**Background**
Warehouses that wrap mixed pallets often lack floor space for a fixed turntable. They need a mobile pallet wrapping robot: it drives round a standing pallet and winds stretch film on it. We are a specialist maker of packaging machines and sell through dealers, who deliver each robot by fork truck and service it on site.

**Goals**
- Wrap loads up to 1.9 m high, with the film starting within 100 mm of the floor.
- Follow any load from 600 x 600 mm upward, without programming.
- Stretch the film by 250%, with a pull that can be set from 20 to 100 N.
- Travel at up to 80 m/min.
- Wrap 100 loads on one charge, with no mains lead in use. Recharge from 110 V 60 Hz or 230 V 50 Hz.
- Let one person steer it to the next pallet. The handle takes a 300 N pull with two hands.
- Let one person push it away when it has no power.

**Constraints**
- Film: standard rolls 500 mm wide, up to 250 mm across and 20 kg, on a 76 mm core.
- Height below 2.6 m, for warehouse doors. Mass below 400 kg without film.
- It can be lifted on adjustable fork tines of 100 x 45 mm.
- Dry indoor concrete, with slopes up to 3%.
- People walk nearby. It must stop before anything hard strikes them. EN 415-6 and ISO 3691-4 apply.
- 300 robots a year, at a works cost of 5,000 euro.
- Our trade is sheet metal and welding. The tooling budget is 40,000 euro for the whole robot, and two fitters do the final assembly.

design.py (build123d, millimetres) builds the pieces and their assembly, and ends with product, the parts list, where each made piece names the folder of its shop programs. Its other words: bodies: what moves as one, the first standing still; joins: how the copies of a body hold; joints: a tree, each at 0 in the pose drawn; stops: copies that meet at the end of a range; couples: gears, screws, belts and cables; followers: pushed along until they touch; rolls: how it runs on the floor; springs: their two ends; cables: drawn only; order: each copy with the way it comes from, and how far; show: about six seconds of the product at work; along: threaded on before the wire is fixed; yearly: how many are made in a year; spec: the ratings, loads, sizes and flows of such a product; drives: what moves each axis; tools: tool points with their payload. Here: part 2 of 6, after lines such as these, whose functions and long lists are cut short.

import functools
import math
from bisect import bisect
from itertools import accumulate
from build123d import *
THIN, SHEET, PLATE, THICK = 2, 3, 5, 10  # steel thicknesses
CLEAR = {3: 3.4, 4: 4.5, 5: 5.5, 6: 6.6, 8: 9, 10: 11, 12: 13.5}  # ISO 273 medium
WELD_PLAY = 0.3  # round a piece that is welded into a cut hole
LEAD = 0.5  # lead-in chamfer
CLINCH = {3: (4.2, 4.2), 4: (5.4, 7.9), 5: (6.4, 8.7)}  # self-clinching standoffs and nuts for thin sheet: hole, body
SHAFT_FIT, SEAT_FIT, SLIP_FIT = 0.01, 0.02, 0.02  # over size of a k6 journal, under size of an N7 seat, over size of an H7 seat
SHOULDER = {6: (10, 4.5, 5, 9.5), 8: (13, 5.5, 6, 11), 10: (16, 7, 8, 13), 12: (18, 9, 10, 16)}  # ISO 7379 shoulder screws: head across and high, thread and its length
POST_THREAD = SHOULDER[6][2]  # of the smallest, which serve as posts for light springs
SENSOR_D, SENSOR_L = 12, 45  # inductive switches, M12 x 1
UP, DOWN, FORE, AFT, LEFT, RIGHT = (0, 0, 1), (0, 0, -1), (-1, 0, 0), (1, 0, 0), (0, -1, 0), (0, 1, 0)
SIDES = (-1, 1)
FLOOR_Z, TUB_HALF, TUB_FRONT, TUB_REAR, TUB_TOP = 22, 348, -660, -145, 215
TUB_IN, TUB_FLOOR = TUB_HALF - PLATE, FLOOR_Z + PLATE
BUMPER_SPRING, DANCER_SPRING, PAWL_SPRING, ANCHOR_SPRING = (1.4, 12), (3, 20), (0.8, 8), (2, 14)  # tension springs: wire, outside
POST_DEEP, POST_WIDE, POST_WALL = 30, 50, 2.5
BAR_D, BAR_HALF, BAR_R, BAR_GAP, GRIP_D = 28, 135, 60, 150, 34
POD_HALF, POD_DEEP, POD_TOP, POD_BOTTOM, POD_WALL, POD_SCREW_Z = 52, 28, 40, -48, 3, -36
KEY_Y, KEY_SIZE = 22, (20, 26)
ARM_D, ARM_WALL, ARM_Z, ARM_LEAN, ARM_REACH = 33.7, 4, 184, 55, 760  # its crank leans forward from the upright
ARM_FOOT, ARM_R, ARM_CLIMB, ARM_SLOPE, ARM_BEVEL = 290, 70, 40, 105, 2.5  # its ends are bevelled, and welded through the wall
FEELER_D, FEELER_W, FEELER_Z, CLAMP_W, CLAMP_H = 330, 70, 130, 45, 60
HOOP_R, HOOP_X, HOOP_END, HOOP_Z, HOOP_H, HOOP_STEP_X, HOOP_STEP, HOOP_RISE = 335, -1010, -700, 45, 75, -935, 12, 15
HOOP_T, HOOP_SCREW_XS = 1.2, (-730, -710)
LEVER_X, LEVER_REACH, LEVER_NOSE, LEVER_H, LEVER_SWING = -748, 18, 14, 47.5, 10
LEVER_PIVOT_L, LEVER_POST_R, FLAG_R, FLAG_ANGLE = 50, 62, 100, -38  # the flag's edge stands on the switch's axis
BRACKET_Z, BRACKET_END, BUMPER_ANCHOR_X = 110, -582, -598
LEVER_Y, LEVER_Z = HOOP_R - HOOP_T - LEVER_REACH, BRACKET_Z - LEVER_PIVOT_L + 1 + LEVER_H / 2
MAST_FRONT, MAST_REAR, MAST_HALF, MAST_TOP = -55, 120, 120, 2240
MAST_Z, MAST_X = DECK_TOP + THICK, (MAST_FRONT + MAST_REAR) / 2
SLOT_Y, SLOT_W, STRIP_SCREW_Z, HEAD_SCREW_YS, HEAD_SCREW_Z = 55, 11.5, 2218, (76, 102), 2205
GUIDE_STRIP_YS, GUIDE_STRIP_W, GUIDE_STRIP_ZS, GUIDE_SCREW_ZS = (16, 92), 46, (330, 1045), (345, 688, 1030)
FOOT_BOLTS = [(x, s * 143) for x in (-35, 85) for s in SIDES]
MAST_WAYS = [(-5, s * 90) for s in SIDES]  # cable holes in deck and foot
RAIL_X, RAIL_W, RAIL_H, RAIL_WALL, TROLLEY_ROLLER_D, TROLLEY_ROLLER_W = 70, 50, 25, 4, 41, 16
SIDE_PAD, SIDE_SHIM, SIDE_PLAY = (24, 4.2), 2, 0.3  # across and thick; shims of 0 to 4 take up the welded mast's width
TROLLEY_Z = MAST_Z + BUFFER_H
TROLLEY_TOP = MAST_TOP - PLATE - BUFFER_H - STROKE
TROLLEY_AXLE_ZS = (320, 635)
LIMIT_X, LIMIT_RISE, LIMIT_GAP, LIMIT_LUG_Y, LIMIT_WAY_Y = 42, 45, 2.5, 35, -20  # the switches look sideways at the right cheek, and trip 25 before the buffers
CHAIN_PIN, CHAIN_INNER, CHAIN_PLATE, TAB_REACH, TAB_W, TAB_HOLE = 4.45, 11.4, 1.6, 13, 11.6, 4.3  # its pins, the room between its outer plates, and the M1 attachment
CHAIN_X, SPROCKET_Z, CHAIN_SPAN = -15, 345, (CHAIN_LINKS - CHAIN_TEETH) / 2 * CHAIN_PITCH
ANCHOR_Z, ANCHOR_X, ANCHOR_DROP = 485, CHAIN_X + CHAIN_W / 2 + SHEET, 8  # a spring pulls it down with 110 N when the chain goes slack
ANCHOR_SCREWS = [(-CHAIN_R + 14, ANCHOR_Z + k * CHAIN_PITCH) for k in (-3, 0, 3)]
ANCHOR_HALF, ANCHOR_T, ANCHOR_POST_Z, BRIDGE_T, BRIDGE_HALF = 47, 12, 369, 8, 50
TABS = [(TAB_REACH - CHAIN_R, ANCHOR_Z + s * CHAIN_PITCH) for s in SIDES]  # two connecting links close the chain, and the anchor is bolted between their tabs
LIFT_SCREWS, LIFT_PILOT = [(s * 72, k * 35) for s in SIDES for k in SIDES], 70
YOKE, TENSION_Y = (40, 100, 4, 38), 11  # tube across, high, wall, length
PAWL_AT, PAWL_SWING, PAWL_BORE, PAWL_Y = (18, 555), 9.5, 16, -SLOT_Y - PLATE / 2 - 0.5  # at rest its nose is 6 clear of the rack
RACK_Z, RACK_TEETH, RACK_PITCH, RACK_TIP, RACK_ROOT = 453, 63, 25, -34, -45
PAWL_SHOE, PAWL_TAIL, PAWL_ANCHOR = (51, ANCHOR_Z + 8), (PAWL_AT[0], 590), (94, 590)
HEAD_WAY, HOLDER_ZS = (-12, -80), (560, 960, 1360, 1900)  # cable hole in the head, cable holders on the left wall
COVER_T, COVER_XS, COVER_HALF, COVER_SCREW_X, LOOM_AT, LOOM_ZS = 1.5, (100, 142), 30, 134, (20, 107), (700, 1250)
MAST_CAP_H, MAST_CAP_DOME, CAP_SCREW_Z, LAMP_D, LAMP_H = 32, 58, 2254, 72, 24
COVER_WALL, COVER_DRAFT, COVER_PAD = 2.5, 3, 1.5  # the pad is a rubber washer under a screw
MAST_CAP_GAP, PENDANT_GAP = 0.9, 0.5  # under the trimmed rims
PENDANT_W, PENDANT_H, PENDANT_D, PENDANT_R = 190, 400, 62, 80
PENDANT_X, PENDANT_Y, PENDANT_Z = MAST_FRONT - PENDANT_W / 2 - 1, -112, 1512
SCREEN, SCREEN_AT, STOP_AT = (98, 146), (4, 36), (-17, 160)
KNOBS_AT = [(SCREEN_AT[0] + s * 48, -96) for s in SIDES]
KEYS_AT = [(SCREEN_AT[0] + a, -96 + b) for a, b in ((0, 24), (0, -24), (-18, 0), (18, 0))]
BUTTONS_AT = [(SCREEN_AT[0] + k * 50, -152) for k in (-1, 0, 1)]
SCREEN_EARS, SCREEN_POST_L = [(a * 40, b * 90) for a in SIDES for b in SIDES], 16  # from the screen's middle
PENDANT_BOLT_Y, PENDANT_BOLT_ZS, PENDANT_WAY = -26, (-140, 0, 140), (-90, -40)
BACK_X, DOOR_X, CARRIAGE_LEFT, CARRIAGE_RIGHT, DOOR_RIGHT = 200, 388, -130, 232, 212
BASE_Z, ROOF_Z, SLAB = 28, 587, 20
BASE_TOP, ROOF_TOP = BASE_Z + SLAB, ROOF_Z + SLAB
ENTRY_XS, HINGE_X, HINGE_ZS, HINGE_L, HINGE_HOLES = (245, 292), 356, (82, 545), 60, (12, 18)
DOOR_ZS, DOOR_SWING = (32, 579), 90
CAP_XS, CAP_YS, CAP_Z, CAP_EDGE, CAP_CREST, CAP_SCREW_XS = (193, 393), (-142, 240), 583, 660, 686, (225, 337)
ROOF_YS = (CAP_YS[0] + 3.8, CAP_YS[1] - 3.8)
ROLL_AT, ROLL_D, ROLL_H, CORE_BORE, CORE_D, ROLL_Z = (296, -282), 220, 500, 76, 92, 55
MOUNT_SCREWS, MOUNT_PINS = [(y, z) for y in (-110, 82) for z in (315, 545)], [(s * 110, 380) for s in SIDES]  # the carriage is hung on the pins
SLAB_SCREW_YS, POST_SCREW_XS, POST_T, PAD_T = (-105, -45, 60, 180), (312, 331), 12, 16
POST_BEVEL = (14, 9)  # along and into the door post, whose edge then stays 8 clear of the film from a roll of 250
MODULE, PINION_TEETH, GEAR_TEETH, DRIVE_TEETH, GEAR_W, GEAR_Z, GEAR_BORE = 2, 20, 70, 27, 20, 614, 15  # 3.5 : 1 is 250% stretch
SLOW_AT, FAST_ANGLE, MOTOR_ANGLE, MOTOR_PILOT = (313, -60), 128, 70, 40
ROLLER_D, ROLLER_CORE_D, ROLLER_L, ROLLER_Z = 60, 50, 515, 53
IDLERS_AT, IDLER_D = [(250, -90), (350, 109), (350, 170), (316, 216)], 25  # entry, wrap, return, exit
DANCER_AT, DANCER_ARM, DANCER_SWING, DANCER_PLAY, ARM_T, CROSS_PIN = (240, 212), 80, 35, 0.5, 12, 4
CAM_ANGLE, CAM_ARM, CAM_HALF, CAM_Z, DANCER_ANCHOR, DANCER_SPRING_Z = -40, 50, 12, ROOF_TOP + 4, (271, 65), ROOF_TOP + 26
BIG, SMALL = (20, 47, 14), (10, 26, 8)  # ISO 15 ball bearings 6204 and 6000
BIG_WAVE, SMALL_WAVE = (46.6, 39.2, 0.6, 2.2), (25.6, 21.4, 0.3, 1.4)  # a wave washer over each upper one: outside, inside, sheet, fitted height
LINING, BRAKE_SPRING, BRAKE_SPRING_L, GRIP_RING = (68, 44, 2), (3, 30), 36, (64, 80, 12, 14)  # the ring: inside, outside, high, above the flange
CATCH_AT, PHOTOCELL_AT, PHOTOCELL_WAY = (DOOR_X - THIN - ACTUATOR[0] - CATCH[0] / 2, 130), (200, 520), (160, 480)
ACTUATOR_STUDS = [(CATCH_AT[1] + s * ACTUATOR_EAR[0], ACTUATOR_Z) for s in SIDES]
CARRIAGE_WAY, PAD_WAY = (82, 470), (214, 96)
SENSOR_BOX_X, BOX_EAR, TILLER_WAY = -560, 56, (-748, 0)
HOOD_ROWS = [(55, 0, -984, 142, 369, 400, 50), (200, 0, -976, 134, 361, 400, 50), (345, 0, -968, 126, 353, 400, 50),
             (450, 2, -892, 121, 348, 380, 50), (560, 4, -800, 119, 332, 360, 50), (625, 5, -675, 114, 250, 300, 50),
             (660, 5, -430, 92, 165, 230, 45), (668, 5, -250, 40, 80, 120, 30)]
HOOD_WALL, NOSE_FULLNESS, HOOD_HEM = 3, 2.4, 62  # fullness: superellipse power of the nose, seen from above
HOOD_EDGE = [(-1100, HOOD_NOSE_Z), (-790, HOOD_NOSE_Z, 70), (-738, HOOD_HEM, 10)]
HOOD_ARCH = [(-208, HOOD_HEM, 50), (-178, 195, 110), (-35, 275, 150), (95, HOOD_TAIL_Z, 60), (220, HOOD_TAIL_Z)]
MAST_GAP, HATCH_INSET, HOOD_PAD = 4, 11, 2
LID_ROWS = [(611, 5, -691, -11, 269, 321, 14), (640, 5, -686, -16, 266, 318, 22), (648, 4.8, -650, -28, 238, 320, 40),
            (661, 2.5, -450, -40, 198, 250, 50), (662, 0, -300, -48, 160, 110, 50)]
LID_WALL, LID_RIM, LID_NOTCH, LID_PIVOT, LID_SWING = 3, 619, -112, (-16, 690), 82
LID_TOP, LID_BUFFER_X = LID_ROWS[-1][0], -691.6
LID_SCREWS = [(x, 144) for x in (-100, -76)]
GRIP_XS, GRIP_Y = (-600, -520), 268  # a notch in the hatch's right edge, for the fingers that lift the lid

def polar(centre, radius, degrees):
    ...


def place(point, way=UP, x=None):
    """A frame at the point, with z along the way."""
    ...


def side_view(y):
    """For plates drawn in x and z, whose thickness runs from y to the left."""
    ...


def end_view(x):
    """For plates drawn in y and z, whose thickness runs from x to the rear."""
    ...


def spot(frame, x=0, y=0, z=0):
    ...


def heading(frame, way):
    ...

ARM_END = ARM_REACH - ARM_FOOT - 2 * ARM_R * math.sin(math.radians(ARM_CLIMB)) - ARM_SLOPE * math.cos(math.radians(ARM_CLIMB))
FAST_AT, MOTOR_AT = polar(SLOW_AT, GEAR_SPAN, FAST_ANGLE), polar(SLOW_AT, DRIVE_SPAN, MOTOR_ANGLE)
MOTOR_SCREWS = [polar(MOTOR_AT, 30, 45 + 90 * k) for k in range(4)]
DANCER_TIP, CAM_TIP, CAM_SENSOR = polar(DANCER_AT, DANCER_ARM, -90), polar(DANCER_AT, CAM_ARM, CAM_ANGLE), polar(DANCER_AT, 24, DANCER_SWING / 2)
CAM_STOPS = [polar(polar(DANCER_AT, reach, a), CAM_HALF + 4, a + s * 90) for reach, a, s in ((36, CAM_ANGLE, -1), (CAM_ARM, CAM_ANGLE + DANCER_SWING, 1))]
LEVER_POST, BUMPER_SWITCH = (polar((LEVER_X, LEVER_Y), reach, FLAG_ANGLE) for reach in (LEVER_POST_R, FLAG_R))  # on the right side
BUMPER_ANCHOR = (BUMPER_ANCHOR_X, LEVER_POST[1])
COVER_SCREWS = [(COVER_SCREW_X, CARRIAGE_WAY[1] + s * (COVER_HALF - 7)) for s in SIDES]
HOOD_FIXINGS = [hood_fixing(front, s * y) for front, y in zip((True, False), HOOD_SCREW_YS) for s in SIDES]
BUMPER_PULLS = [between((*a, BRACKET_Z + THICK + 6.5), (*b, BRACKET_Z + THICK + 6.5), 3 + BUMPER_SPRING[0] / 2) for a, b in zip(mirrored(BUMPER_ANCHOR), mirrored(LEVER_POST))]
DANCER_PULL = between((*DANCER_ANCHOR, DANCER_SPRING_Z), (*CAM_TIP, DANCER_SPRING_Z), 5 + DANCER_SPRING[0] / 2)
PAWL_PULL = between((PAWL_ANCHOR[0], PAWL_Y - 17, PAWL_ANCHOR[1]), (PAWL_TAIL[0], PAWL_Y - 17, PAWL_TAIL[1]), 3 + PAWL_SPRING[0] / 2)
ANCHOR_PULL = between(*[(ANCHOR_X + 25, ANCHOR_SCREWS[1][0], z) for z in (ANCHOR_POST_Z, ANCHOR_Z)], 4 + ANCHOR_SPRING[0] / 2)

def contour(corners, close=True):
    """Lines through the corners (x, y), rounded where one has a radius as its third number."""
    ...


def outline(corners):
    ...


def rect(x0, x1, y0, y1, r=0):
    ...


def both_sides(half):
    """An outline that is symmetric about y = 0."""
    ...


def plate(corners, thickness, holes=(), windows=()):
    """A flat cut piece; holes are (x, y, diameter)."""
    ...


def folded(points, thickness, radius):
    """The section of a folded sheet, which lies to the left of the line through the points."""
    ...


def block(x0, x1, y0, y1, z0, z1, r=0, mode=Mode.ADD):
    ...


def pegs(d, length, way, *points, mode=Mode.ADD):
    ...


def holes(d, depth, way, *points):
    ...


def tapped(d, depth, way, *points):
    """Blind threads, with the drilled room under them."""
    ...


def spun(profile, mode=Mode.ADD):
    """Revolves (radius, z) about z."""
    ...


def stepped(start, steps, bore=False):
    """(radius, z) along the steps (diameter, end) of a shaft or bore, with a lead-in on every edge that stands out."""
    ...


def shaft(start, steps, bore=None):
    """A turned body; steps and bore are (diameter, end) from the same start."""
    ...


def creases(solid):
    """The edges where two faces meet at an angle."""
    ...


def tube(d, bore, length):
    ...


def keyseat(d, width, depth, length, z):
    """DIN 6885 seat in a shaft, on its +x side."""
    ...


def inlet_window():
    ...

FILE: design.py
def make_handlebar_grip():
    """The right one; turned over, it is the left."""
    with BuildPart() as grip:
        with BuildLine(Plane.YZ):
            Line((POD_HALF + 1, 0), (BAR_HALF, 0))
            ThreePointArc((BAR_HALF, 0), (BAR_HALF + BAR_R, -BAR_R), (BAR_HALF, -2 * BAR_R))
            Line((BAR_HALF, -2 * BAR_R), (BAR_GAP / 2, -2 * BAR_R))
        with BuildSketch(Plane((0, POD_HALF + 1, 0), z_dir=RIGHT)):
            Circle(GRIP_D / 2)
            Circle(BAR_D / 2 + 0.02, mode=Mode.SUBTRACT)
        sweep()
    return grip.part


POD_DRAFT = 1


def from_parting(section, length):
    """Runs out from the pod's parting face, narrowing by the draft."""
    return Solid.extrude_taper(end_view(0) * section, (length, 0, 0), POD_DRAFT)


def pod_shape(wall):
    h, d, top, low = POD_HALF - wall, POD_DEEP - wall, POD_TOP - wall, POD_BOTTOM + wall
    r, bevel = 8 - wall, 8 - 0.6 * wall
    with BuildPart() as pod:
        add(from_parting(outline([(-h + 12, low, r), (h - 12, low, r), (h, low + 30, r), (h, top, r), (-h, top, r), (-h, low + 30, r)]), d + 1))
        side = outline([(0, low - 1), (d - 8, low - 1), (d, low + 26, r), (d, top - bevel, r), (d - bevel - 1, top + 1), (0, top + 1)])
        extrude(side_view(h + 1) * side, 2 * h + 2, LEFT, mode=Mode.INTERSECT)
        fillet([e for e in creases(pod.part) if (e @ 0.5).X > 0.1], 4 - wall)
    return pod.part


def pod_screw_pocket():
    return place((POST_DEEP / 2 + 6, 0, POD_SCREW_Z), AFT) * Solid.make_cone(4.5, 4.7, 10)


def make_pod_half():
    with BuildPart() as pod:
        add(pod_shape(0))
        add(pod_shape(POD_WALL), mode=Mode.SUBTRACT)
        add(place((POST_DEEP / 2 + RIVET_NUT_HT, 0, POD_SCREW_Z), AFT) * Solid.make_cone(6.5, 6.8, 8) & pod_shape(0))  # boss that bears on the post's rivet nut
        fillet([e for e in creases(pod.part) if (e @ 0.5).X > POST_DEEP / 2 + RIVET_NUT_HT + 1 and math.hypot((e @ 0.5).Y, (e @ 0.5).Z - POD_SCREW_Z) < 7], 1)
        add(pod_screw_pocket(), mode=Mode.SUBTRACT)
        holes(CLEAR[4], 10, AFT, (POST_DEEP / 2, 0, POD_SCREW_Z))
        holes(BAR_D + 0.6, 2 * POD_HALF, RIGHT, (0, -POD_HALF, 0))
        add(from_parting(outline(rect(-POST_WIDE / 2 - 0.7, POST_WIDE / 2 + 0.7, POD_BOTTOM - 1, POD_BOTTOM + POD_WALL + 1)), POST_DEEP / 2 + 0.3), mode=Mode.SUBTRACT)
        for s in SIDES:
            window = rect(s * KEY_Y - KEY_SIZE[1] / 2 - 0.1, s * KEY_Y + KEY_SIZE[1] / 2 + 0.1, POD_TOP - POD_WALL - 1, POD_TOP + 1)
            add(from_parting(outline(window), KEY_SIZE[0] / 2), mode=Mode.SUBTRACT)
    return pod.part


def make_feeler_arm():
    with BuildPart() as arm:
        with BuildLine(Plane.XZ):
            run = Line((0, 0), (ARM_FOOT, 0))
            for turn, length in ((ARM_CLIMB, ARM_SLOPE), (-ARM_CLIMB, ARM_END)):
                bend = JernArc(run @ 1, run % 1, ARM_R, turn)
                run = Line(bend @ 1, bend @ 1 + (bend % 1) * length)
        with BuildSketch(Plane.YZ):
            Circle(ARM_D / 2)
            Circle(ARM_D / 2 - ARM_WALL, mode=Mode.SUBTRACT)
        sweep()
        chamfer([end.outer_wire().edge() for end in arm.faces().filter_by(Plane.YZ)], ARM_BEVEL)
    return arm.part


def make_feeler_clamp():
    with BuildPart() as clamp:
        Box(CLAMP_W, CLAMP_W, CLAMP_H)
        holes(25, CLAMP_H, DOWN, (0, 0, CLAMP_H / 2))
        holes(10, CLAMP_W / 2, FORE, (CLAMP_W / 2, 0, 0))
    return clamp.part


def make_feeler_spindle():
    with BuildPart() as spindle:
        shaft(0.5, [(19.96, FEELER_W), (24.8, 240)])
        tapped(8, 18, UP, (0, 0, 0.5))
    return spindle.part


# ======== Bumper
def make_bumper_hoop():
    run = HOOP_END - HOOP_X
    with BuildPart() as hoop:
        with BuildSketch():
            Circle(HOOP_R)
            Circle(HOOP_R - HOOP_T, mode=Mode.SUBTRACT)
            Rectangle(HOOP_R, 2 * HOOP_R, align=(Align.MIN, Align.CENTER), mode=Mode.SUBTRACT)
            with Locations(*[(run / 2, s * (HOOP_R - HOOP_T / 2)) for s in SIDES]):
                Rectangle(run, HOOP_T)
        extrude(amount=HOOP_H)
        step, low = HOOP_STEP_X - HOOP_X, HOOP_H - HOOP_STEP
        extrude(side_view(HOOP_R) * outline([(step - 10, HOOP_H), (step + 10, low), (run, low), (run, HOOP_H)]), 2 * HOOP_R, LEFT, mode=Mode.SUBTRACT)
        extrude(side_view(HOOP_R) * outline([(step, 0), (run, 0), (run, HOOP_RISE)]), 2 * HOOP_R, LEFT, mode=Mode.SUBTRACT)
        holes(CLEAR[5], 2 * HOOP_R, LEFT, *[(x - HOOP_X, HOOP_R, LEVER_Z - HOOP_Z) for x in HOOP_SCREW_XS])
    return hoop.part


def bumper_lever(s):
    """A channel about its pivot: the web carries the hoop, and the upper flange runs on as the flag."""
    h, tail, inner = LEVER_H / 2, HOOP_END - LEVER_X, -LEVER_NOSE
    edge = [polar((0, 0), FLAG_R + reach, FLAG_ANGLE + angle) for reach, angle in ((-14, 0), (12, 0), (12, -10), (-38, -22))]
    plan = [(inner, LEVER_REACH), (tail, LEVER_REACH), (tail, inner - 4, 8), (*edge[0], 8), (*edge[1], 4), (*edge[2], 6), (*edge[3], 12), (inner, -8, 14)]
    line = [(s * inner, -h), (s * LEVER_REACH, -h), (s * LEVER_REACH, h), (-s * FLAG_R, h)]
    with BuildPart() as lever:
        extrude(end_view(inner) * folded(line[::s], SHEET, SHEET), FLAG_R + 2 * LEVER_NOSE, AFT)
        extrude(Pos(0, 0, -h) * outline([(x, s * y, *r) for x, y, *r in plan]), LEVER_H, UP, mode=Mode.INTERSECT)
        holes(14, LEVER_H, UP, (0, 0, -h))
        holes(CLINCH[5][0], SHEET, (0, -s, 0), *[(x - LEVER_X, s * LEVER_REACH, 0) for x in HOOP_SCREW_XS])
        holes(CLINCH[5][0], SHEET, DOWN, (*polar((0, 0), LEVER_POST_R, s * FLAG_ANGLE), h))
    return lever.part


def make_bumper_lever_left():
    return bumper_lever(-1)


def make_bumper_lever_right():
    return bumper_lever(1)


def make_bumper_bracket():
    """Drawn for the right side; the ends of its slot stop the lever's post."""
    (x, y), slack = (LEVER_X, LEVER_Y), math.degrees(2.5 / LEVER_POST_R)
    with BuildSketch() as slot:
        SlotArc(Edge.make_three_point_arc(*[polar((x, y), LEVER_POST_R, FLAG_ANGLE - a) for a in (slack, LEVER_SWING / 2, LEVER_SWING - slack)]), 11)
    corners = [(x - 16, y + 16, 8), (TUB_FRONT - 30, y + 16, 10), (TUB_FRONT, TUB_IN), (BRACKET_END, TUB_IN), (BRACKET_END, y - 54, 12), (TUB_FRONT, y - 80, 15), (x + 46, y - 80, 20), (x - 16, y - 14, 12)]
    return plate(corners, THICK, [(x, y, SHOULDER[12][2]), (*BUMPER_SWITCH, SENSOR_D), (*BUMPER_ANCHOR, POST_THREAD)], [slot.sketch])


def coil(size, length):
    wire, outside = size
    return tube(outside, outside - 2 * wire, length)


def make_bumper_spring():
    return coil(BUMPER_SPRING, BUMPER_PULLS[0][3])


def make_anchor_spring():
    return coil(ANCHOR_SPRING, ANCHOR_PULL[3])


def make_brake_spring():
    return coil(BRAKE_SPRING, BRAKE_SPRING_L)


def make_dancer_spring():
    return coil(DANCER_SPRING, DANCER_PULL[3])


def make_pawl_spring():
    return coil(PAWL_SPRING, PAWL_PULL[3])


# ======== Mast
def mast_half(s):
    """The left (s = -1) or right half; the two are butt welded down the front."""
    line = [(MAST_FRONT, 0), (MAST_FRONT, s * MAST_HALF), (MAST_REAR, s * MAST_HALF), (MAST_REAR, s * (SLOT_Y + SLOT_W / 2))]
    with BuildPart() as half:
        extrude(Pos(0, 0, MAST_Z) * folded(line[::-s], SHEET, SHEET), MAST_TOP - MAST_Z, UP)
        extrude(end_view(MAST_FRONT) * outline(rect(-40, 40, MAST_Z - 30, SPROCKET_Z + 42, 15)), SHEET, AFT, mode=Mode.SUBTRACT)
        holes(CLEAR[5], MAST_REAR - MAST_FRONT, AFT, *[(MAST_FRONT, s * y, HEAD_SCREW_Z) for y in HEAD_SCREW_YS])
        holes(6.1, SHEET, (0, -s, 0), (LID_PIVOT[0], s * MAST_HALF, LID_PIVOT[1]))
        if s < 0:
            holes(CLEAR[6], SHEET, AFT, *[(MAST_FRONT, PENDANT_BOLT_Y, PENDANT_Z + z) for z in PENDANT_BOLT_ZS])
            holes(20, SHEET, AFT, (MAST_FRONT, PENDANT_WAY[0], PENDANT_Z + PENDANT_WAY[1]))
        else:
            holes(CLINCH[5][0], SHEET, FORE, *[(MAST_REAR, GUIDE_STRIP_YS[1], z) for z in GUIDE_SCREW_ZS])
    return half.part


def make_mast_left():
    return mast_half(-1)


def make_mast_right():
    return mast_half(1)


def make_mast_foot():
    return plate(rect(-80, MAST_REAR, -165, 165, 5), THICK, [*[(x, y, CLEAR[12]) for x, y in FOOT_BOLTS], *[(x, y, 36) for x, y in MAST_WAYS],
                                                             *[(RAIL_X, s * SLOT_Y, 6) for s in SIDES], (LIMIT_X, LIMIT_WAY_Y, 14)])


def make_switch_lug():
    return plate([(-14, 0), (14, 0), (14, LIMIT_RISE + 14, 8), (-14, LIMIT_RISE + 14, 8)], PLATE, [(0, LIMIT_RISE, SENSOR_D)])


RAIL_LENGTH = MAST_TOP - MAST_Z - 15


def make_guide_rail():
    w = RAIL_W / 2
    with BuildPart() as rail:
        extrude(folded([(-w, RAIL_H), (-w, 0), (w, 0), (w, RAIL_H)], RAIL_WALL, RAIL_WALL), RAIL_LENGTH, UP)
    return rail.part


def make_catch_rack():
    back, low = MAST_FRONT + SHEET, RACK_Z - 20
    teeth = [(x, RACK_Z + k * RACK_PITCH + z) for k in range(RACK_TEETH) for x, z in ((RACK_ROOT, 0), (RACK_ROOT, 6), (RACK_TIP, RACK_PITCH - 4), (RACK_TIP, RACK_PITCH))]
    return plate([(back, low), (RACK_ROOT, low), *teeth[1:], (back, RACK_Z + RACK_TEETH * RACK_PITCH)], THICK)


def make_motor_plate():
    return plate(rect(-90, 90, MAST_Z, SPROCKET_Z + 60, 2), THICK, [(0, SPROCKET_Z, LIFT_PILOT + 0.4), *[(y, SPROCKET_Z + z, 8) for y, z in LIFT_SCREWS]])


STRIP_FOOT_Z = MAST_Z + 26


def make_strip_lug():
    return plate([(-25, MAST_Z), (25, MAST_Z), (25, STRIP_FOOT_Z + 12, 6), (-25, STRIP_FOOT_Z + 12, 6)], PLATE, [(0, STRIP_FOOT_Z, 5)])


def make_centre_strip():
    half, x = SLOT_Y - SLOT_W / 2, MAST_REAR
    with BuildPart() as strip:
        extrude(Pos(0, 0, MAST_Z + 48) * folded([(x - 22, -half), (x, -half), (x, half), (x - 22, half)], SHEET, SHEET), MAST_TOP - MAST_Z - 104, UP)
        block(x - SHEET, x, 7 - half, half - 7, MAST_Z + 8, MAST_TOP)  # end tabs
        holes(CLEAR[5], SHEET, FORE, (x, 0, STRIP_FOOT_Z), (x, 0, STRIP_SCREW_Z))
        holes(CLINCH[5][0], SHEET, FORE, *[(x, GUIDE_STRIP_YS[0], z) for z in GUIDE_SCREW_ZS])
    return strip.part


def make_guide_strip():
    return plate(rect(-GUIDE_STRIP_W / 2, GUIDE_STRIP_W / 2, *GUIDE_STRIP_ZS, 2), SHEET, [(0, z, CLEAR[5]) for z in GUIDE_SCREW_ZS])


def make_mast_head():
    front, rear, low, half = MAST_FRONT + SHEET, MAST_REAR - SHEET - THIN, HEAD_SCREW_Z - 14, MAST_HALF - 8
    with BuildPart() as head:
        extrude(side_view(half) * folded([(rear, low), (rear, MAST_TOP), (front, MAST_TOP), (front, low)], PLATE, PLATE), 2 * half, LEFT)
        holes(5, rear - front, AFT, *[(front, s * y, HEAD_SCREW_Z) for s in SIDES for y in HEAD_SCREW_YS])
        holes(5, PLATE, FORE, (rear, 0, STRIP_SCREW_Z))
        for d, points in ((CLEAR[8], [(CHAIN_X, s * TENSION_Y) for s in SIDES]), (CLEAR[6], [(RAIL_X, s * SLOT_Y) for s in SIDES]),
                          (14, [(LIMIT_X, LIMIT_WAY_Y)]), (24, [HEAD_WAY])):
            holes(d, PLATE, DOWN, *[(x, y, MAST_TOP) for x, y in points])
    return head.part


def make_head_shim():
    """Pushed down behind the head, over its screws; 1 to 3 thick, as the folded mast needs."""
    low, half, r = HEAD_SCREW_Z - 14, MAST_HALF - 8, CLEAR[5] / 2
    slots = [rect(y - r, y + r, low - 10, z + r, r) for y, z in ((0, STRIP_SCREW_Z), *[(s * y, HEAD_SCREW_Z) for s in SIDES for y in HEAD_SCREW_YS])]
    return plate(rect(-half, half, low, MAST_TOP - 1, 3), THIN, windows=slots)


CAP_LEAN = math.tan(math.radians(COVER_DRAFT))
MAST_CAP_SIDE = MAST_HALF - 1 - (CAP_SCREW_Z - MAST_TOP) * CAP_LEAN  # outer face at the screw


def make_cap_lug():
    rise = CAP_SCREW_Z - MAST_TOP - COVER_WALL * math.sin(math.radians(COVER_DRAFT))
    with BuildPart() as lug:
        extrude(side_view(10) * folded([(-30, 0), (rise * CAP_LEAN, 0), (-8 * CAP_LEAN, rise + 8)], THIN, THIN), 20, LEFT)
        holes(CLINCH[4][0], THIN + 1, (-1, 0, -CAP_LEAN), (0, 0, rise))
    return lug.part


def make_idler_yoke():
    w, h, wall, length = YOKE
    with BuildPart() as yoke:
        with BuildSketch(Plane.XZ):
            RectangleRounded(w, h, 2 * wall)
            RectangleRounded(w - 2 * wall, h - 2 * wall, wall, mode=Mode.SUBTRACT)
        extrude(amount=length / 2, both=True)
        holes(12.2, w, AFT, (-w / 2, 0, 0))
        holes(CLEAR[8], wall, DOWN, *[(0, s * TENSION_Y, h / 2) for s in SIDES])
    return yoke.part


# ======== Trolley and fall catch
MOUNT_X, MOUNT_TOP = BACK_X - THICK, 570


def make_trolley_cheek():
    front, top, (x, z) = ANCHOR_X + BRIDGE_T, ANCHOR_Z + BRIDGE_HALF, PAWL_SHOE
    corners = [(25, TROLLEY_Z, 4), (MOUNT_X, TROLLEY_Z), (MOUNT_X, MOUNT_TOP - 8), (107, MOUNT_TOP - 8, 4), (107, TROLLEY_TOP, 4), (15, TROLLEY_TOP, 4),
               (0, PAWL_AT[1] + 15, 10), (0, top + 8, 3), (front, top), (front, ANCHOR_Z - BRIDGE_HALF), (25, ANCHOR_Z - 75, 10)]
    ways = [rect(x - 18, x + 8, z - 12, z + 8, 6), rect(72, MOUNT_X - 15, CARRIAGE_WAY[1] - 14, CARRIAGE_WAY[1] + 14, 7)]  # for the pawl's shoe, and for the leads
    return plate(corners, PLATE, [*[(*p, 20 + WELD_PLAY) for p in (PAWL_AT, *[(RAIL_X, z) for z in TROLLEY_AXLE_ZS])], (*PAWL_ANCHOR, POST_THREAD), *[(*p, CLEAR[4]) for p in COVER_SCREWS]], ways)


def make_lead_cover():
    return plate(rect(*COVER_XS, CARRIAGE_WAY[1] - COVER_HALF, CARRIAGE_WAY[1] + COVER_HALF, 5), COVER_T, [(*p, CLEAR[4]) for p in COVER_SCREWS])


def make_trolley_bridge():
    half, low, top, y = SLOT_Y + PLATE / 2 - 1.5, ANCHOR_Z - BRIDGE_HALF, ANCHOR_Z + BRIDGE_HALF, ANCHOR_SCREWS[1][0]
    slots = [Pos(y, z - ANCHOR_DROP / 2 - 0.1) * SlotCenterToCenter(ANCHOR_DROP, 8.2, rotation=90) for y, z in ANCHOR_SCREWS]
    tongue = [(y - 24, low, 5), (y - 12, ANCHOR_POST_Z - 12, 10), (y + 12, ANCHOR_POST_Z - 12, 10), (y + 24, low, 5)]
    return plate([(-half, low, 2), *tongue, (half, low, 2), (half, top, 2), (-half, top, 2)], BRIDGE_T, [(y, ANCHOR_POST_Z, SHOULDER[8][2])], slots)


def make_chain_anchor():
    """It slides on the bridge; two notches take the rear tabs of the connecting links and their screw heads."""
    front, floor, low, top, half = CHAIN_X - CHAIN_INNER / 2, CHAIN_X + CHAIN_INNER / 2, ANCHOR_Z - ANCHOR_HALF, ANCHOR_Z + ANCHOR_HALF, TAB_W / 2 + 1.2
    notches = [c for _, z in TABS for c in ((ANCHOR_X, z - half), (floor, z - half, 1), (floor, z + half, 1), (ANCHOR_X, z + half))]
    with BuildPart() as anchor:
        extrude(side_view(ANCHOR_SCREWS[1][0] + ANCHOR_T / 2) * outline([(front, low, 3), (ANCHOR_X, low, 1), *notches, (ANCHOR_X, top, 1), (front, top, 3)]), ANCHOR_T, LEFT)
        holes(SHOULDER[8][2], ANCHOR_X - front, AFT, *[(front, y, z) for y, z in ANCHOR_SCREWS])
        holes(4.2, CHAIN_INNER, AFT, *[(front, y, z) for y, z in TABS])
    return anchor.part


def make_trolley_mount():
    return plate(rect(-122, 122, TROLLEY_Z - 5, MOUNT_TOP, 6), THICK, [*[(y, z, 8) for y, z in MOUNT_SCREWS + MOUNT_PINS], (*CARRIAGE_WAY, 30),
                                                                        *[(*p, 10) for p in JUNCTION_SCREWS]], [rect(-40, 40, 340, 535, 15)])


AXLE_END = MAST_HALF - SHEET - RAIL_WALL - SIDE_PLAY - SIDE_PAD[1] - SIDE_SHIM
ROLLER_Y = AXLE_END - TROLLEY_ROLLER_W  # clear of the bends in the rail


def make_trolley_axle():
    with BuildPart() as axle:
        shaft(-AXLE_END, [(14.85, -ROLLER_Y), (20, ROLLER_Y), (14.85, AXLE_END)])
        for s in SIDES:
            spun([(0, s * AXLE_END), (4 + LEAD, s * AXLE_END), (4, s * (AXLE_END - LEAD)), (4, s * (AXLE_END - 16)), (0, s * (AXLE_END - 18.4))], Mode.SUBTRACT)  # for the side pad's stem
    return axle.part


def make_trolley_roller():
    with BuildPart() as roller:
        shaft(0.1, [(TROLLEY_ROLLER_D, TROLLEY_ROLLER_W - 0.1)], [(15, TROLLEY_ROLLER_W - 0.1)])
    return roller.part


def make_side_pad():
    """It slides on the rail's web, and keeps the roller on its axle."""
    with BuildPart() as pad:
        shaft(-14, [(7.9, 0), SIDE_PAD])
    return pad.part


PAWL_PIN_END = PAWL_Y - THICK - 0.5


def make_pawl_pin():
    """Welded through both cheeks; z runs to the left."""
    with BuildPart() as pin:
        shaft(-SLOT_Y - PLATE / 2, [(20, -PAWL_Y), (PAWL_BORE - 0.1, -PAWL_PIN_END)])
        tapped(8, 18, DOWN, (0, 0, -PAWL_PIN_END))
    return pin.part


def make_catch_pawl():
    """Swung in, its nose bears on the rack's root and stands on a tooth, and the shoe is free of the finger."""
    (x, z), (shoe_x, shoe_z), top = PAWL_AT, PAWL_SHOE, PAWL_TAIL[1] + 13
    swung = Pos(x, 0, z) * Rot(0, -PAWL_SWING, 0) * Pos(RACK_ROOT - x, 0, RACK_Z - z)
    nose = [spot(swung, a, 0, b)[::2] for a, b in ((15, 21), (0, 4), (0, 0), (16, 0))]
    corners = [(*nose[0], 10), *nose[1:3], (*nose[3], 10), (shoe_x + 13, shoe_z - 12, 12), (shoe_x + 13, shoe_z + 12, 12), (x + 20, z, 20), (x + 12, top, 10), (x - 12, top, 10), (x - 20, z, 20)]
    return plate(corners, THICK, [(x, z, PAWL_BORE), (*PAWL_SHOE, 8), (*PAWL_TAIL, POST_THREAD)])

# ======== Film carriage
def make_carriage_back():
    with BuildPart() as back:
        line = [(BACK_X + 24, CARRIAGE_RIGHT), (BACK_X, CARRIAGE_RIGHT), (BACK_X, CARRIAGE_LEFT), (ENTRY_XS[0], CARRIAGE_LEFT)]
        extrude(Pos(0, 0, BASE_TOP + 1) * folded(line, SHEET, SHEET), DOOR_ZS[1] - BASE_TOP - 1, UP)
        block(BACK_X, BACK_X + SHEET, CARRIAGE_LEFT + 7, CARRIAGE_RIGHT - 7, BASE_Z, ROOF_TOP)  # tabs on the two slabs
        for d, points in ((CLEAR[8], MOUNT_SCREWS), (CLEAR[6], SLAB_SCREWS), (24, [CARRIAGE_WAY]), (12, [PHOTOCELL_WAY]),
                          (CLINCH[4][0], PHOTOCELL_SCREWS + JUNCTION_SCREWS)):
            holes(d, SHEET, AFT, *[(BACK_X, y, z) for y, z in points])
        for (y, z), length in zip(MOUNT_PINS, (8.2, 10)):  # a hole and a slot
            extrude(end_view(BACK_X) * outline(rect(y - length / 2, y + length / 2, z - 4.1, z + 4.1, 4.1)), SHEET, AFT, mode=Mode.SUBTRACT)
    return back.part


SLAB_SCREWS = [(y, z + SLAB / 2) for y in SLAB_SCREW_YS for z in (BASE_Z, ROOF_Z)]
PHOTOCELL_SCREWS, JUNCTION_SCREWS = [[(y, z + s * half) for s in SIDES] for (y, z), half in ((PHOTOCELL_AT, 15), (CARRIAGE_WAY, BOX_EAR))]
POST_SCREWS = [(x, CARRIAGE_LEFT + POST_T / 2) for x in POST_SCREW_XS]
SEATS = [*[(p, *BIG[1:], BIG_WAVE[3], 38) for p in (SLOW_AT, FAST_AT)], *[(p, *SMALL[1:], SMALL_WAVE[3], 20) for p in IDLERS_AT]]  # place, seat, depth, room for the washer, bore


def seat(point, z, way, d, depth):
    """A seat with its lead-in, into which a bearing's outer ring or a pilot slips."""
    r = (d + SLIP_FIT) / 2
    section = outline([(0, 0), (r + LEAD, 0), (r, LEAD), (r, depth), (0, depth)])
    add(place((*point, z), way) * Solid.revolve(Plane.XZ * section, 360, Axis.Z), mode=Mode.SUBTRACT)


def slab(corners, z, face, way, washers, more):
    """What the carriage's base and roof share: the seats, which open toward the rollers."""
    with BuildPart() as piece:
        add(Pos(0, 0, z) * plate(corners, SLAB, [*[(*p, bore) for p, *_, bore in SEATS], (*DANCER_AT, 14), *[(*p, CLEAR[6]) for p in POST_SCREWS], *more]))
        for p, d, depth, room, _ in SEATS:
            seat(p, face, way, d, depth + room if washers else depth)
        tapped(6, 15, AFT, *[(BACK_X + SHEET, y, z + SLAB / 2) for y in SLAB_SCREW_YS])
    return piece.part


def make_carriage_base():
    (x, y), front, rear, left = ROLL_AT, BACK_X + SHEET, DOOR_X - THIN - 2, CARRIAGE_LEFT + THIN + 1
    corners = [(front, left, 3), (x - 35, left, 6), (x - 35, y - 36, 34), (x + 35, y - 36, 34), (x + 35, left - 8, 6), (HINGE_X - 4, left - 8, 3), (HINGE_X - 4, left, 3),
               (rear, left, 10), (rear, DOOR_RIGHT - 5, 8), (345, DOOR_RIGHT - 5, 6), (337, CAP_YS[1], 10), (front, CAP_YS[1], 3)]
    return slab(corners, BASE_Z, BASE_TOP, DOWN, False, [(x, y, CLEAR[10]), (*PAD_WAY, 7)])


def make_carriage_roof():
    more = [(*MOTOR_AT, MOTOR_PILOT - 6), *[(*p, CLEAR[5]) for p in MOTOR_SCREWS], (*CAM_SENSOR, SENSOR_D), (*DANCER_ANCHOR, SHOULDER[10][2]), *[(*p, 8) for p in CAM_STOPS],
            *[(CATCH_AT[0], CATCH_AT[1] + s * 22, 4) for s in SIDES]]
    with BuildPart() as roof:
        add(slab(rect(BACK_X + SHEET, DOOR_X - 1, *ROOF_YS, 10), ROOF_Z, ROOF_Z, UP, True, more))
        seat(MOTOR_AT, ROOF_Z, UP, MOTOR_PILOT, 6)
        for y, way in zip(ROOF_YS, (RIGHT, LEFT)):
            tapped(5, 10, way, *[(x, y, ROOF_Z + SLAB / 2) for x in CAP_SCREW_XS])
    return roof.part


POST_SECTION = [(ENTRY_XS[1], CARRIAGE_LEFT + POST_BEVEL[1]), (ENTRY_XS[1] + POST_BEVEL[0], CARRIAGE_LEFT), (HINGE_X - 1, CARRIAGE_LEFT), (HINGE_X - 1, CARRIAGE_LEFT + POST_T), (ENTRY_XS[1], CARRIAGE_LEFT + POST_T)]


def make_door_post():
    with BuildPart() as post:
        extrude(Pos(0, 0, BASE_TOP) * outline(POST_SECTION), ROOF_Z - BASE_TOP, UP)
        tapped(6, 13, UP, *[(*p, BASE_TOP) for p in POST_SCREWS])
        tapped(6, 13, DOWN, *[(*p, ROOF_Z) for p in POST_SCREWS])
        holes(4, POST_T, RIGHT, *[(HINGE_X - HINGE_HOLES[0], CARRIAGE_LEFT, z + s * HINGE_HOLES[1]) for z in HINGE_ZS for s in SIDES])
    return post.part


def make_carriage_door():
    line = [(HINGE_X + 1, CARRIAGE_LEFT), (DOOR_X, CARRIAGE_LEFT), (DOOR_X, DOOR_RIGHT), (DOOR_X - 28, DOOR_RIGHT)]
    with BuildPart() as door:
        extrude(Pos(0, 0, DOOR_ZS[0]) * folded(line, THIN, 6), DOOR_ZS[1] - DOOR_ZS[0], UP)
        holes(CLINCH[4][0], THIN, RIGHT, *[(HINGE_X + HINGE_HOLES[0], CARRIAGE_LEFT, z + s * HINGE_HOLES[1]) for z in HINGE_ZS for s in SIDES])
        holes(4, THIN, FORE, *[(DOOR_X, y, z) for y, z in ACTUATOR_STUDS])  # for flush studs
    return door.part


GEAR_KEY = (GEAR_BORE, 5, 3, 16, GEAR_Z + GEAR_W / 2)  # shaft, width, depth, length, height


def make_roller_shaft():
    """Journals and core in one piece."""
    end, core_top = GEAR_Z + GEAR_W - 0.5, ROLLER_Z + ROLLER_L + 3
    with BuildPart() as piece:
        shaft(BASE_TOP - BIG[2], [(BIG[0] + SHAFT_FIT, BASE_TOP), (25, ROLLER_Z - 3), (ROLLER_CORE_D, core_top), (25, ROOF_Z), (BIG[0] + SHAFT_FIT, GEAR_Z), (GEAR_BORE - 0.03, end)])
        keyseat(*GEAR_KEY)
        tapped(5, 10, DOWN, (0, 0, end))
    return piece.part


def make_roller_sleeve():
    """Vulcanised on the core."""
    with BuildPart() as sleeve:
        spun([(ROLLER_CORE_D / 2, ROLLER_Z), *stepped(ROLLER_Z, [(ROLLER_D, ROLLER_Z + ROLLER_L)]), (ROLLER_CORE_D / 2, ROLLER_Z + ROLLER_L)])
    return sleeve.part


BACKLASH = 0.15


def spur_gear(teeth):
    """Involute teeth, 20 degrees; one tooth points along x, over the keyway."""
    pitch = MODULE * teeth / 2
    base, root, tip = pitch * math.cos(math.radians(20)), pitch - 1.25 * MODULE, pitch + MODULE
    involute = lambda r: math.tan(a := math.acos(min(base / r, 1))) - a
    half = lambda r: math.degrees((math.pi * MODULE - 2 * BACKLASH) / (4 * pitch) + involute(pitch) - involute(r))
    radii = [root + (tip - root) * k / 5 for k in range(6)]
    edges = []
    for k in range(teeth):
        a, b = 360 * k / teeth, 360 * (k + 1) / teeth
        rise, fall = ([Vector(polar((0, 0), r, a + s * half(r))) for r in radii] for s in SIDES)
        edges += [Edge.make_spline(rise), Edge.make_line(rise[-1], fall[-1]), Edge.make_spline(fall[::-1]), Edge.make_line(fall[0], polar((0, 0), root, b - half(root)))]
    with BuildPart() as gear:
        extrude(Face(Wire(edges)), GEAR_W, UP)
        spun(stepped(0, [(GEAR_BORE, GEAR_W)], True) + [(0, GEAR_W), (0, 0)], Mode.SUBTRACT)
        block(0, GEAR_BORE / 2 + 2.3, -2.5, 2.5, 0, GEAR_W, mode=Mode.SUBTRACT)  # DIN 6885 keyway
    return gear.part


def make_stretch_gear():
    return spur_gear(GEAR_TEETH)


def make_stretch_pinion():
    return spur_gear(PINION_TEETH)


def make_motor_pinion():
    return spur_gear(DRIVE_TEETH)


def idler(low, high):
    """A film roller that runs in bearings which begin at these heights."""
    with BuildPart() as roller:
        shaft(low - SMALL[2], [(SMALL[0] + SHAFT_FIT, low), (14, low + 1.5), (IDLER_D, high - 1.5), (14, high), (SMALL[0] + SHAFT_FIT, high + SMALL[2])])
    return roller.part


DANCER_ZS = (BASE_TOP + 1 + ARM_T, ROOF_Z - 1 - DANCER_PLAY - ARM_T)  # inner faces of the arms


def make_film_idler():
    return idler(BASE_TOP, ROOF_Z)


def make_dancer_roller():
    return idler(DANCER_ZS[0], DANCER_ZS[1] - SMALL_WAVE[3])


DANCER_FOOT, DANCER_STEPS = BASE_TOP - 12, [(11.95, DANCER_ZS[0]), (16, DANCER_ZS[1]), (11.95, CAM_Z + THICK + 3)]


def make_dancer_shaft():
    with BuildPart() as piece:
        shaft(DANCER_FOOT, DANCER_STEPS)
        holes(CROSS_PIN, 12, AFT, *[(-6, 0, z) for z in DANCER_PIN_ZS[:2]])
        holes(CROSS_PIN, 12, RIGHT, (0, -6, DANCER_PIN_ZS[2]))
    return piece.part


DANCER_PIN_ZS = (DANCER_ZS[0] - ARM_T / 2, DANCER_ZS[1] + ARM_T / 2, CAM_Z + THICK / 2)


def make_dancer_arm():
    with BuildPart() as arm:
        add(plate([(-12, 15, 5), (-12, -10, 20), (-19, -DANCER_ARM - 19, 17), (19, -DANCER_ARM - 19, 17), (12, -10, 20), (12, 15, 5)], ARM_T, [(0, 0, 12), (0, -DANCER_ARM, 20)]))
        seat((0, -DANCER_ARM), ARM_T, DOWN, SMALL[1], SMALL[2])
        holes(CROSS_PIN, 24, AFT, (-12, 0, ARM_T / 2))
    return arm.part


def make_dancer_cam():
    flank = lambda reach, s: polar(polar((0, 0), reach, CAM_ANGLE), CAM_HALF, CAM_ANGLE + s * 90)
    corners = [(-13, 15, 4), (-13, -15, 8), (4, -15, 3), (*flank(24, -1), 3), (*flank(CAM_ARM + 10, -1), 8), (*flank(CAM_ARM + 10, 1), 8), (*flank(34, 1), 2), (32, 0, 2), (13, 0, 3), (9, 15, 3)]  # the vane covers the sensor bit by bit
    with BuildPart() as cam:
        add(plate(corners, THICK, [(0, 0, 12), (*polar((0, 0), CAM_ARM, CAM_ANGLE), SHOULDER[10][2])]))
        holes(CROSS_PIN, 30, LEFT, (0, 15, THICK / 2))
    return cam.part


SPINDLE_STEP, SPINDLE_TOP, HUB_H = 300, 350, 50
BRAKE_Z = ROLL_Z + HUB_H + SHEET  # on a washer


def make_roll_spindle():
    with BuildPart() as spindle:
        shaft(BASE_TOP, [(30, BASE_TOP + LINING[2] - 0.5), (19.8, SPINDLE_STEP), (14.8, SPINDLE_TOP + 0.5)])
        tapped(10, 18, UP, (0, 0, BASE_TOP))
        tapped(5, 10, DOWN, (0, 0, SPINDLE_TOP + 0.5))
    return spindle.part


def make_lower_roll_hub():  # for a 76 mm (3 inch) core
    with BuildPart() as hub:
        inside, _, high, rise = GRIP_RING
        groove = stepped(0, [(75, rise), (inside, rise + high), (75, HUB_H)])[2:-2]
        spun([(10.5, -5), (54.5, -5), (55, -4.5), (55, 0), (37.5, 0), *groove, (37.5, HUB_H - 10), (33, HUB_H), (10.5, HUB_H), (10, HUB_H - 0.5), (10, -4.5)])
    return hub.part


def make_upper_roll_hub():
    h = SPINDLE_TOP - SPINDLE_STEP
    with BuildPart() as hub:
        spun([(8, 0), (36.5, 0), (37, 0.5), (37, h - 20), (25, h), (8, h), (7.5, h - 0.5), (7.5, 0.5)])
    return hub.part


# ======== Formed covers
def smoothed(rows, count):
    """Rows at even steps along a curve that cuts the table's corners, so that the skin flows."""
    for _ in range(4):
        rows = [rows[0], *[tuple(p + (q - p) * f for p, q in zip(a, b)) for a, b in zip(rows, rows[1:]) for f in (0.25, 0.75)][1:-1], rows[-1]]
    run = [0, *accumulate(math.hypot(b[0] - a[0], (b[2] - a[2]) / 2, b[4] - a[4]) for a, b in zip(rows, rows[1:]))]
    spots = [(min(bisect(run, s := run[-1] * k / (count - 1)), len(run) - 1), s) for k in range(count)]
    return [tuple(p + (q - p) * (s - run[i - 1]) / (run[i] - run[i - 1]) for p, q in zip(rows[i - 1], rows[i])) for i, s in spots]


def ring(z, tilt, front, rear, half, nose, corner):
    """One side of a ring as four runs of points: nose, flank, rear corner, back."""
    power, slope = 2 / NOSE_FULLNESS, math.tan(math.radians(tilt))
    turns = [math.pi / 2 * (k / 12 - 0.03 * math.sin(2 * math.pi * k / 12)) for k in range(13)]
    runs = [[(front + nose * (1 - abs(math.cos(t)) ** power), half * math.sin(t) ** power) for t in turns],
            [(front + nose + (rear - corner - front - nose) * k / 4, half) for k in range(5)],
            [(rear - corner + corner * math.sin(t), half - corner + corner * math.cos(t)) for t in (k * math.pi / 8 for k in range(5))],
            [(rear, (half - corner) * (1 - k / 3)) for k in range(4)]]
    return [[Vector(x, y, z + slope * x) for x, y in run] for run in runs]


def skin(table, count, wall=0.0):
    """The solid inside a cover's outer face, or with wall, the room inside the cover."""
    rows = smoothed(table, count)
    rings, wires = [ring(*row) for row in rows], []
    knots = [[0, *accumulate((b - a).length for a, b in zip(run, run[1:]))] for run in rings[count // 2]]  # the same in all rings
    for k, runs in enumerate(rings):
        below, above, tilt = rings[max(k - 1, 0)], rings[min(k + 1, count - 1)], math.radians(rows[k][1])
        along, across, up = Vector(math.cos(tilt), 0, math.sin(tilt)), Vector(RIGHT), Vector(-math.sin(tilt), 0, math.cos(tilt))
        ways, edges = [across, along, along, -across, -across], []
        for i, run in enumerate(runs):
            points = []
            for j, p in enumerate(run):
                way = ways[i] if j == 0 else ways[i + 1] if j == len(run) - 1 else run[j + 1] - run[j - 1]
                inward = way.cross(above[i][j] - below[i][j]).normalized()
                if k in (0, count - 1):  # the end rings stay flat
                    inward = (inward - up * inward.dot(up)).normalized() if k == 0 else inward - up * (inward.dot(up) + 1)
                points.append(p + inward * wall)
            ends = [w * ((points[j + 1] - points[j]).length / (knots[i][j + 1] - knots[i][j])) for w, j in zip(ways[i:i + 2], (0, -2))]
            for s in (1, -1):
                edges.append(Edge.make_spline([(p.X, s * p.Y, p.Z) for p in points], [(w.X, s * w.Y, w.Z) for w in ends], parameters=knots[i], scale=False))
        wires.append(Wire(edges[0::2] + edges[-1::-2]))
    return Solid.make_loft(wires)


@functools.cache
def hood_skin(wall=0.0):
    return skin(HOOD_ROWS, 28, wall)


@functools.cache
def lid_skin(wall=0.0):
    return skin(LID_ROWS, 24, wall)


def grip_notch():
    return rect(*GRIP_XS, GRIP_Y - 120, GRIP_Y, 20)


def hatch():
    """The opening under the lid, and the slot for the mast, seen from above."""
    _, _, front, rear, half, nose, _ = LID_ROWS[0]
    w, slot, front = half - HATCH_INSET, MAST_HALF + MAST_GAP, front + HATCH_INSET + 4
    return both_sides([(200, slot), (rear + 4, slot, 8), (rear + 4, w, 8), (front + 0.62 * nose, w, 320), (front + 0.2 * nose, 0.72 * w, 210), (front, 0.3 * w, 200)])


HOOD_CUT = [*HOOD_EDGE, *HOOD_ARCH, (220, 0), (-1100, 0)]  # what is trimmed away, seen from the side


def make_hood():
    with BuildPart() as hood:
        add(hood_skin())
        add(hood_skin(HOOD_WALL), mode=Mode.SUBTRACT)
        extrude(side_view(400) * outline(HOOD_CUT), 800, LEFT, mode=Mode.SUBTRACT)
        extrude(Pos(0, 0, 150) * outline(hatch()), 600, UP, mode=Mode.SUBTRACT)
        extrude(Pos(0, 0, 400) * outline(grip_notch()), 300, UP, mode=Mode.SUBTRACT)
        extrude(side_view(400) * outline(inlet_window()), 100, LEFT, mode=Mode.SUBTRACT)
        for fixing in HOOD_FIXINGS:
            holes(7, 10, heading(fixing, DOWN), spot(fixing, z=3))
    return hood.part


LID = Pos(0, 0, LID_RIM) * Rot(0, -LID_ROWS[0][1], 0)  # the lid's own frame, on its rim
LID_NOTCH_CUT = rect(LID_NOTCH, 50, -MAST_HALF - MAST_GAP, MAST_HALF + MAST_GAP, 20)
LID_HOLES = [LID.inverse() * place((x, s * y, LID_TOP), DOWN) for x, y in LID_SCREWS for s in SIDES]


def make_lid():
    with BuildPart() as lid:
        shelled(LID.inverse() * lid_skin(), LID.inverse() * lid_skin(LID_WALL))
        extrude(Pos(0, 0, -5) * outline(LID_NOTCH_CUT), 100, UP, mode=Mode.SUBTRACT)
        for hole in LID_HOLES:
            holes(CLEAR[4], 8, heading(hole, UP), spot(hole, z=-2))
    return lid.part


def lid_hinge(s):
    inner, (x, z) = s * (MAST_HALF + 2), LID_PIVOT
    line = [(inner, z + 10), (inner, LID_TOP), (s * (LID_SCREWS[0][1] + 10), LID_TOP)]
    with BuildPart() as hinge:
        extrude(end_view(-108) * folded(line[::s], THIN, THIN), 108 + x + 7, AFT)
        ear = outline([(-109, LID_TOP + 14), (-62, LID_TOP + 14, 6), (-50, z + 11), (-109, z + 11)])
        extrude(side_view(200) * ear, 400, LEFT, mode=Mode.SUBTRACT)
        holes(8.2, THIN, (0, s, 0), (x, inner, z))
        holes(CLEAR[4], THIN, UP, *[(x, s * y, LID_TOP) for x, y in LID_SCREWS])
    return hinge.part


def make_lid_hinge_left():
    return lid_hinge(-1)


def make_lid_hinge_right():
    return lid_hinge(1)


def drafted(corners, z0, z1, inset):
    """A body that narrows by the covers' draft from an outline at z = 0; corners run counter-clockwise round a rectangle."""
    def at(z):
        step = inset + z * CAP_LEAN
        return Pos(0, 0, z) * contour([(x + a * step, y + b * step, r - step) for (x, y, r), (a, b) in zip(corners, ((1, 1), (-1, 1), (-1, -1), (1, -1)))])

    return Solid.make_loft([at(z0), at(z1)], ruled=True)


def mast_cap_skin(wall=0.0):
    w, l = (MAST_REAR - MAST_FRONT) / 2 - 1, MAST_HALF - 1
    with BuildPart() as cap:
        add(drafted(rect(-w, w, -l, l, 14), -8, MAST_CAP_H - wall, wall))
        fillet(cap.edges().group_by(Axis.Z)[-1], 9 - wall)
        slope = wall * math.tan(math.radians(22.5))
        spun([(0, 0), (72 - slope, 0), (72 - slope, MAST_CAP_H - wall), (72 - slope - MAST_CAP_DOME + MAST_CAP_H, MAST_CAP_DOME - wall, 12 - wall), (0, MAST_CAP_DOME - wall)])
    return cap.part


def shelled(outer, inner, rim=0):
    """The wall between two skins, trimmed at the height of its rim."""
    add(outer)
    add(inner, mode=Mode.SUBTRACT)
    block(-800, 800, -500, 500, -20, rim, mode=Mode.SUBTRACT)


MAST_CAP_SCREWS = [place((0, s * MAST_CAP_SIDE, CAP_SCREW_Z - MAST_TOP), (0, s, CAP_LEAN)) for s in SIDES]


def make_mast_cap():
    with BuildPart() as cap:
        shelled(mast_cap_skin(), mast_cap_skin(COVER_WALL), MAST_CAP_GAP)
        holes(22.3, 10, DOWN, (0, 0, MAST_CAP_DOME))
        for screw in MAST_CAP_SCREWS:
            holes(CLEAR[4], 6, heading(screw, DOWN), spot(screw, z=1))
    return cap.part


def carriage_cap_skin(wall=0.0):
    half, middle, crown = (CAP_YS[1] - CAP_YS[0]) / 2, sum(CAP_YS) / 2, CAP_CREST - CAP_EDGE
    radius = (half ** 2 + crown ** 2) / (2 * crown)
    with BuildPart() as cap:
        add(drafted(rect(*CAP_XS, *CAP_YS, 13), -8, CAP_CREST - CAP_Z + 5, wall))
        pegs(2 * (radius - wall), 400, AFT, (100, middle, CAP_CREST - CAP_Z - radius), mode=Mode.INTERSECT)
        fillet(cap.faces().sort_by(Axis.Z)[-1].edges(), 6 - wall)
    return cap.part


CAP_SCREW_RISE = ROOF_Z + SLAB / 2 - CAP_Z
CAP_SCREWS = [place((x, y - s * CAP_SCREW_RISE * CAP_LEAN, CAP_SCREW_RISE), (0, s, 0)) for y, s in zip(CAP_YS, SIDES) for x in CAP_SCREW_XS]


def make_carriage_cap():
    with BuildPart() as cap:
        shelled(carriage_cap_skin(), carriage_cap_skin(COVER_WALL))
        for screw in CAP_SCREWS:
            holes(CLEAR[5], 6, heading(screw, DOWN), spot(screw, z=1))
    return cap.part


def pendant_outline(inset=0):
    w, h = PENDANT_W / 2 - inset, PENDANT_H / 2 - inset
    return [(-w, -h, PENDANT_R - inset), (w, -h, 12 - inset), (w, h, 12 - inset), (-w, h, PENDANT_R - inset)]


def pendant_skin(wall=0.0):
    with BuildPart() as shell:
        add(drafted(pendant_outline(), -8, PENDANT_D - wall, wall))
        fillet(shell.edges().group_by(Axis.Z)[-1], 6 - wall)
    return shell.part


PENDANT_HOLES = [(*STOP_AT, 22.3), *[(*p, 10.2) for p in KNOBS_AT], *[(*p, 10.2) for p in KEYS_AT], *[(*p, 19.2) for p in BUTTONS_AT]]
PENDANT_WINDOW = rect(SCREEN_AT[0] - SCREEN[0] / 2, SCREEN_AT[0] + SCREEN[0] / 2, SCREEN_AT[1] - SCREEN[1] / 2, SCREEN_AT[1] + SCREEN[1] / 2, 3)
PENDANT_ENTRY = (PENDANT_W / 2 + 1, PENDANT_WAY[1], PENDANT_D + PENDANT_Y - PENDANT_WAY[0])


def make_pendant_shell():
    with BuildPart() as shell:
        shelled(pendant_skin(), pendant_skin(COVER_WALL), PENDANT_GAP)
        extrude(Pos(0, 0, PENDANT_D) * outline(PENDANT_WINDOW), COVER_WALL + 1, DOWN, mode=Mode.SUBTRACT)
        for x, y, d in PENDANT_HOLES:
            holes(d, COVER_WALL + 1, DOWN, (x, y, PENDANT_D))
        holes(20, 10, FORE, PENDANT_ENTRY)
    return shell.part


def make_pendant_post():
    with BuildPart() as post:
        shaft(0, [(16, PENDANT_D - COVER_WALL)])
        tapped(5, 15, UP, (0, 0, 0))
    return post.part


def make_screen_post():
    with BuildPart() as post:
        shaft(0, [(10, SCREEN_POST_L)])
        tapped(4, 11, UP, (0, 0, 0))
    return post.part
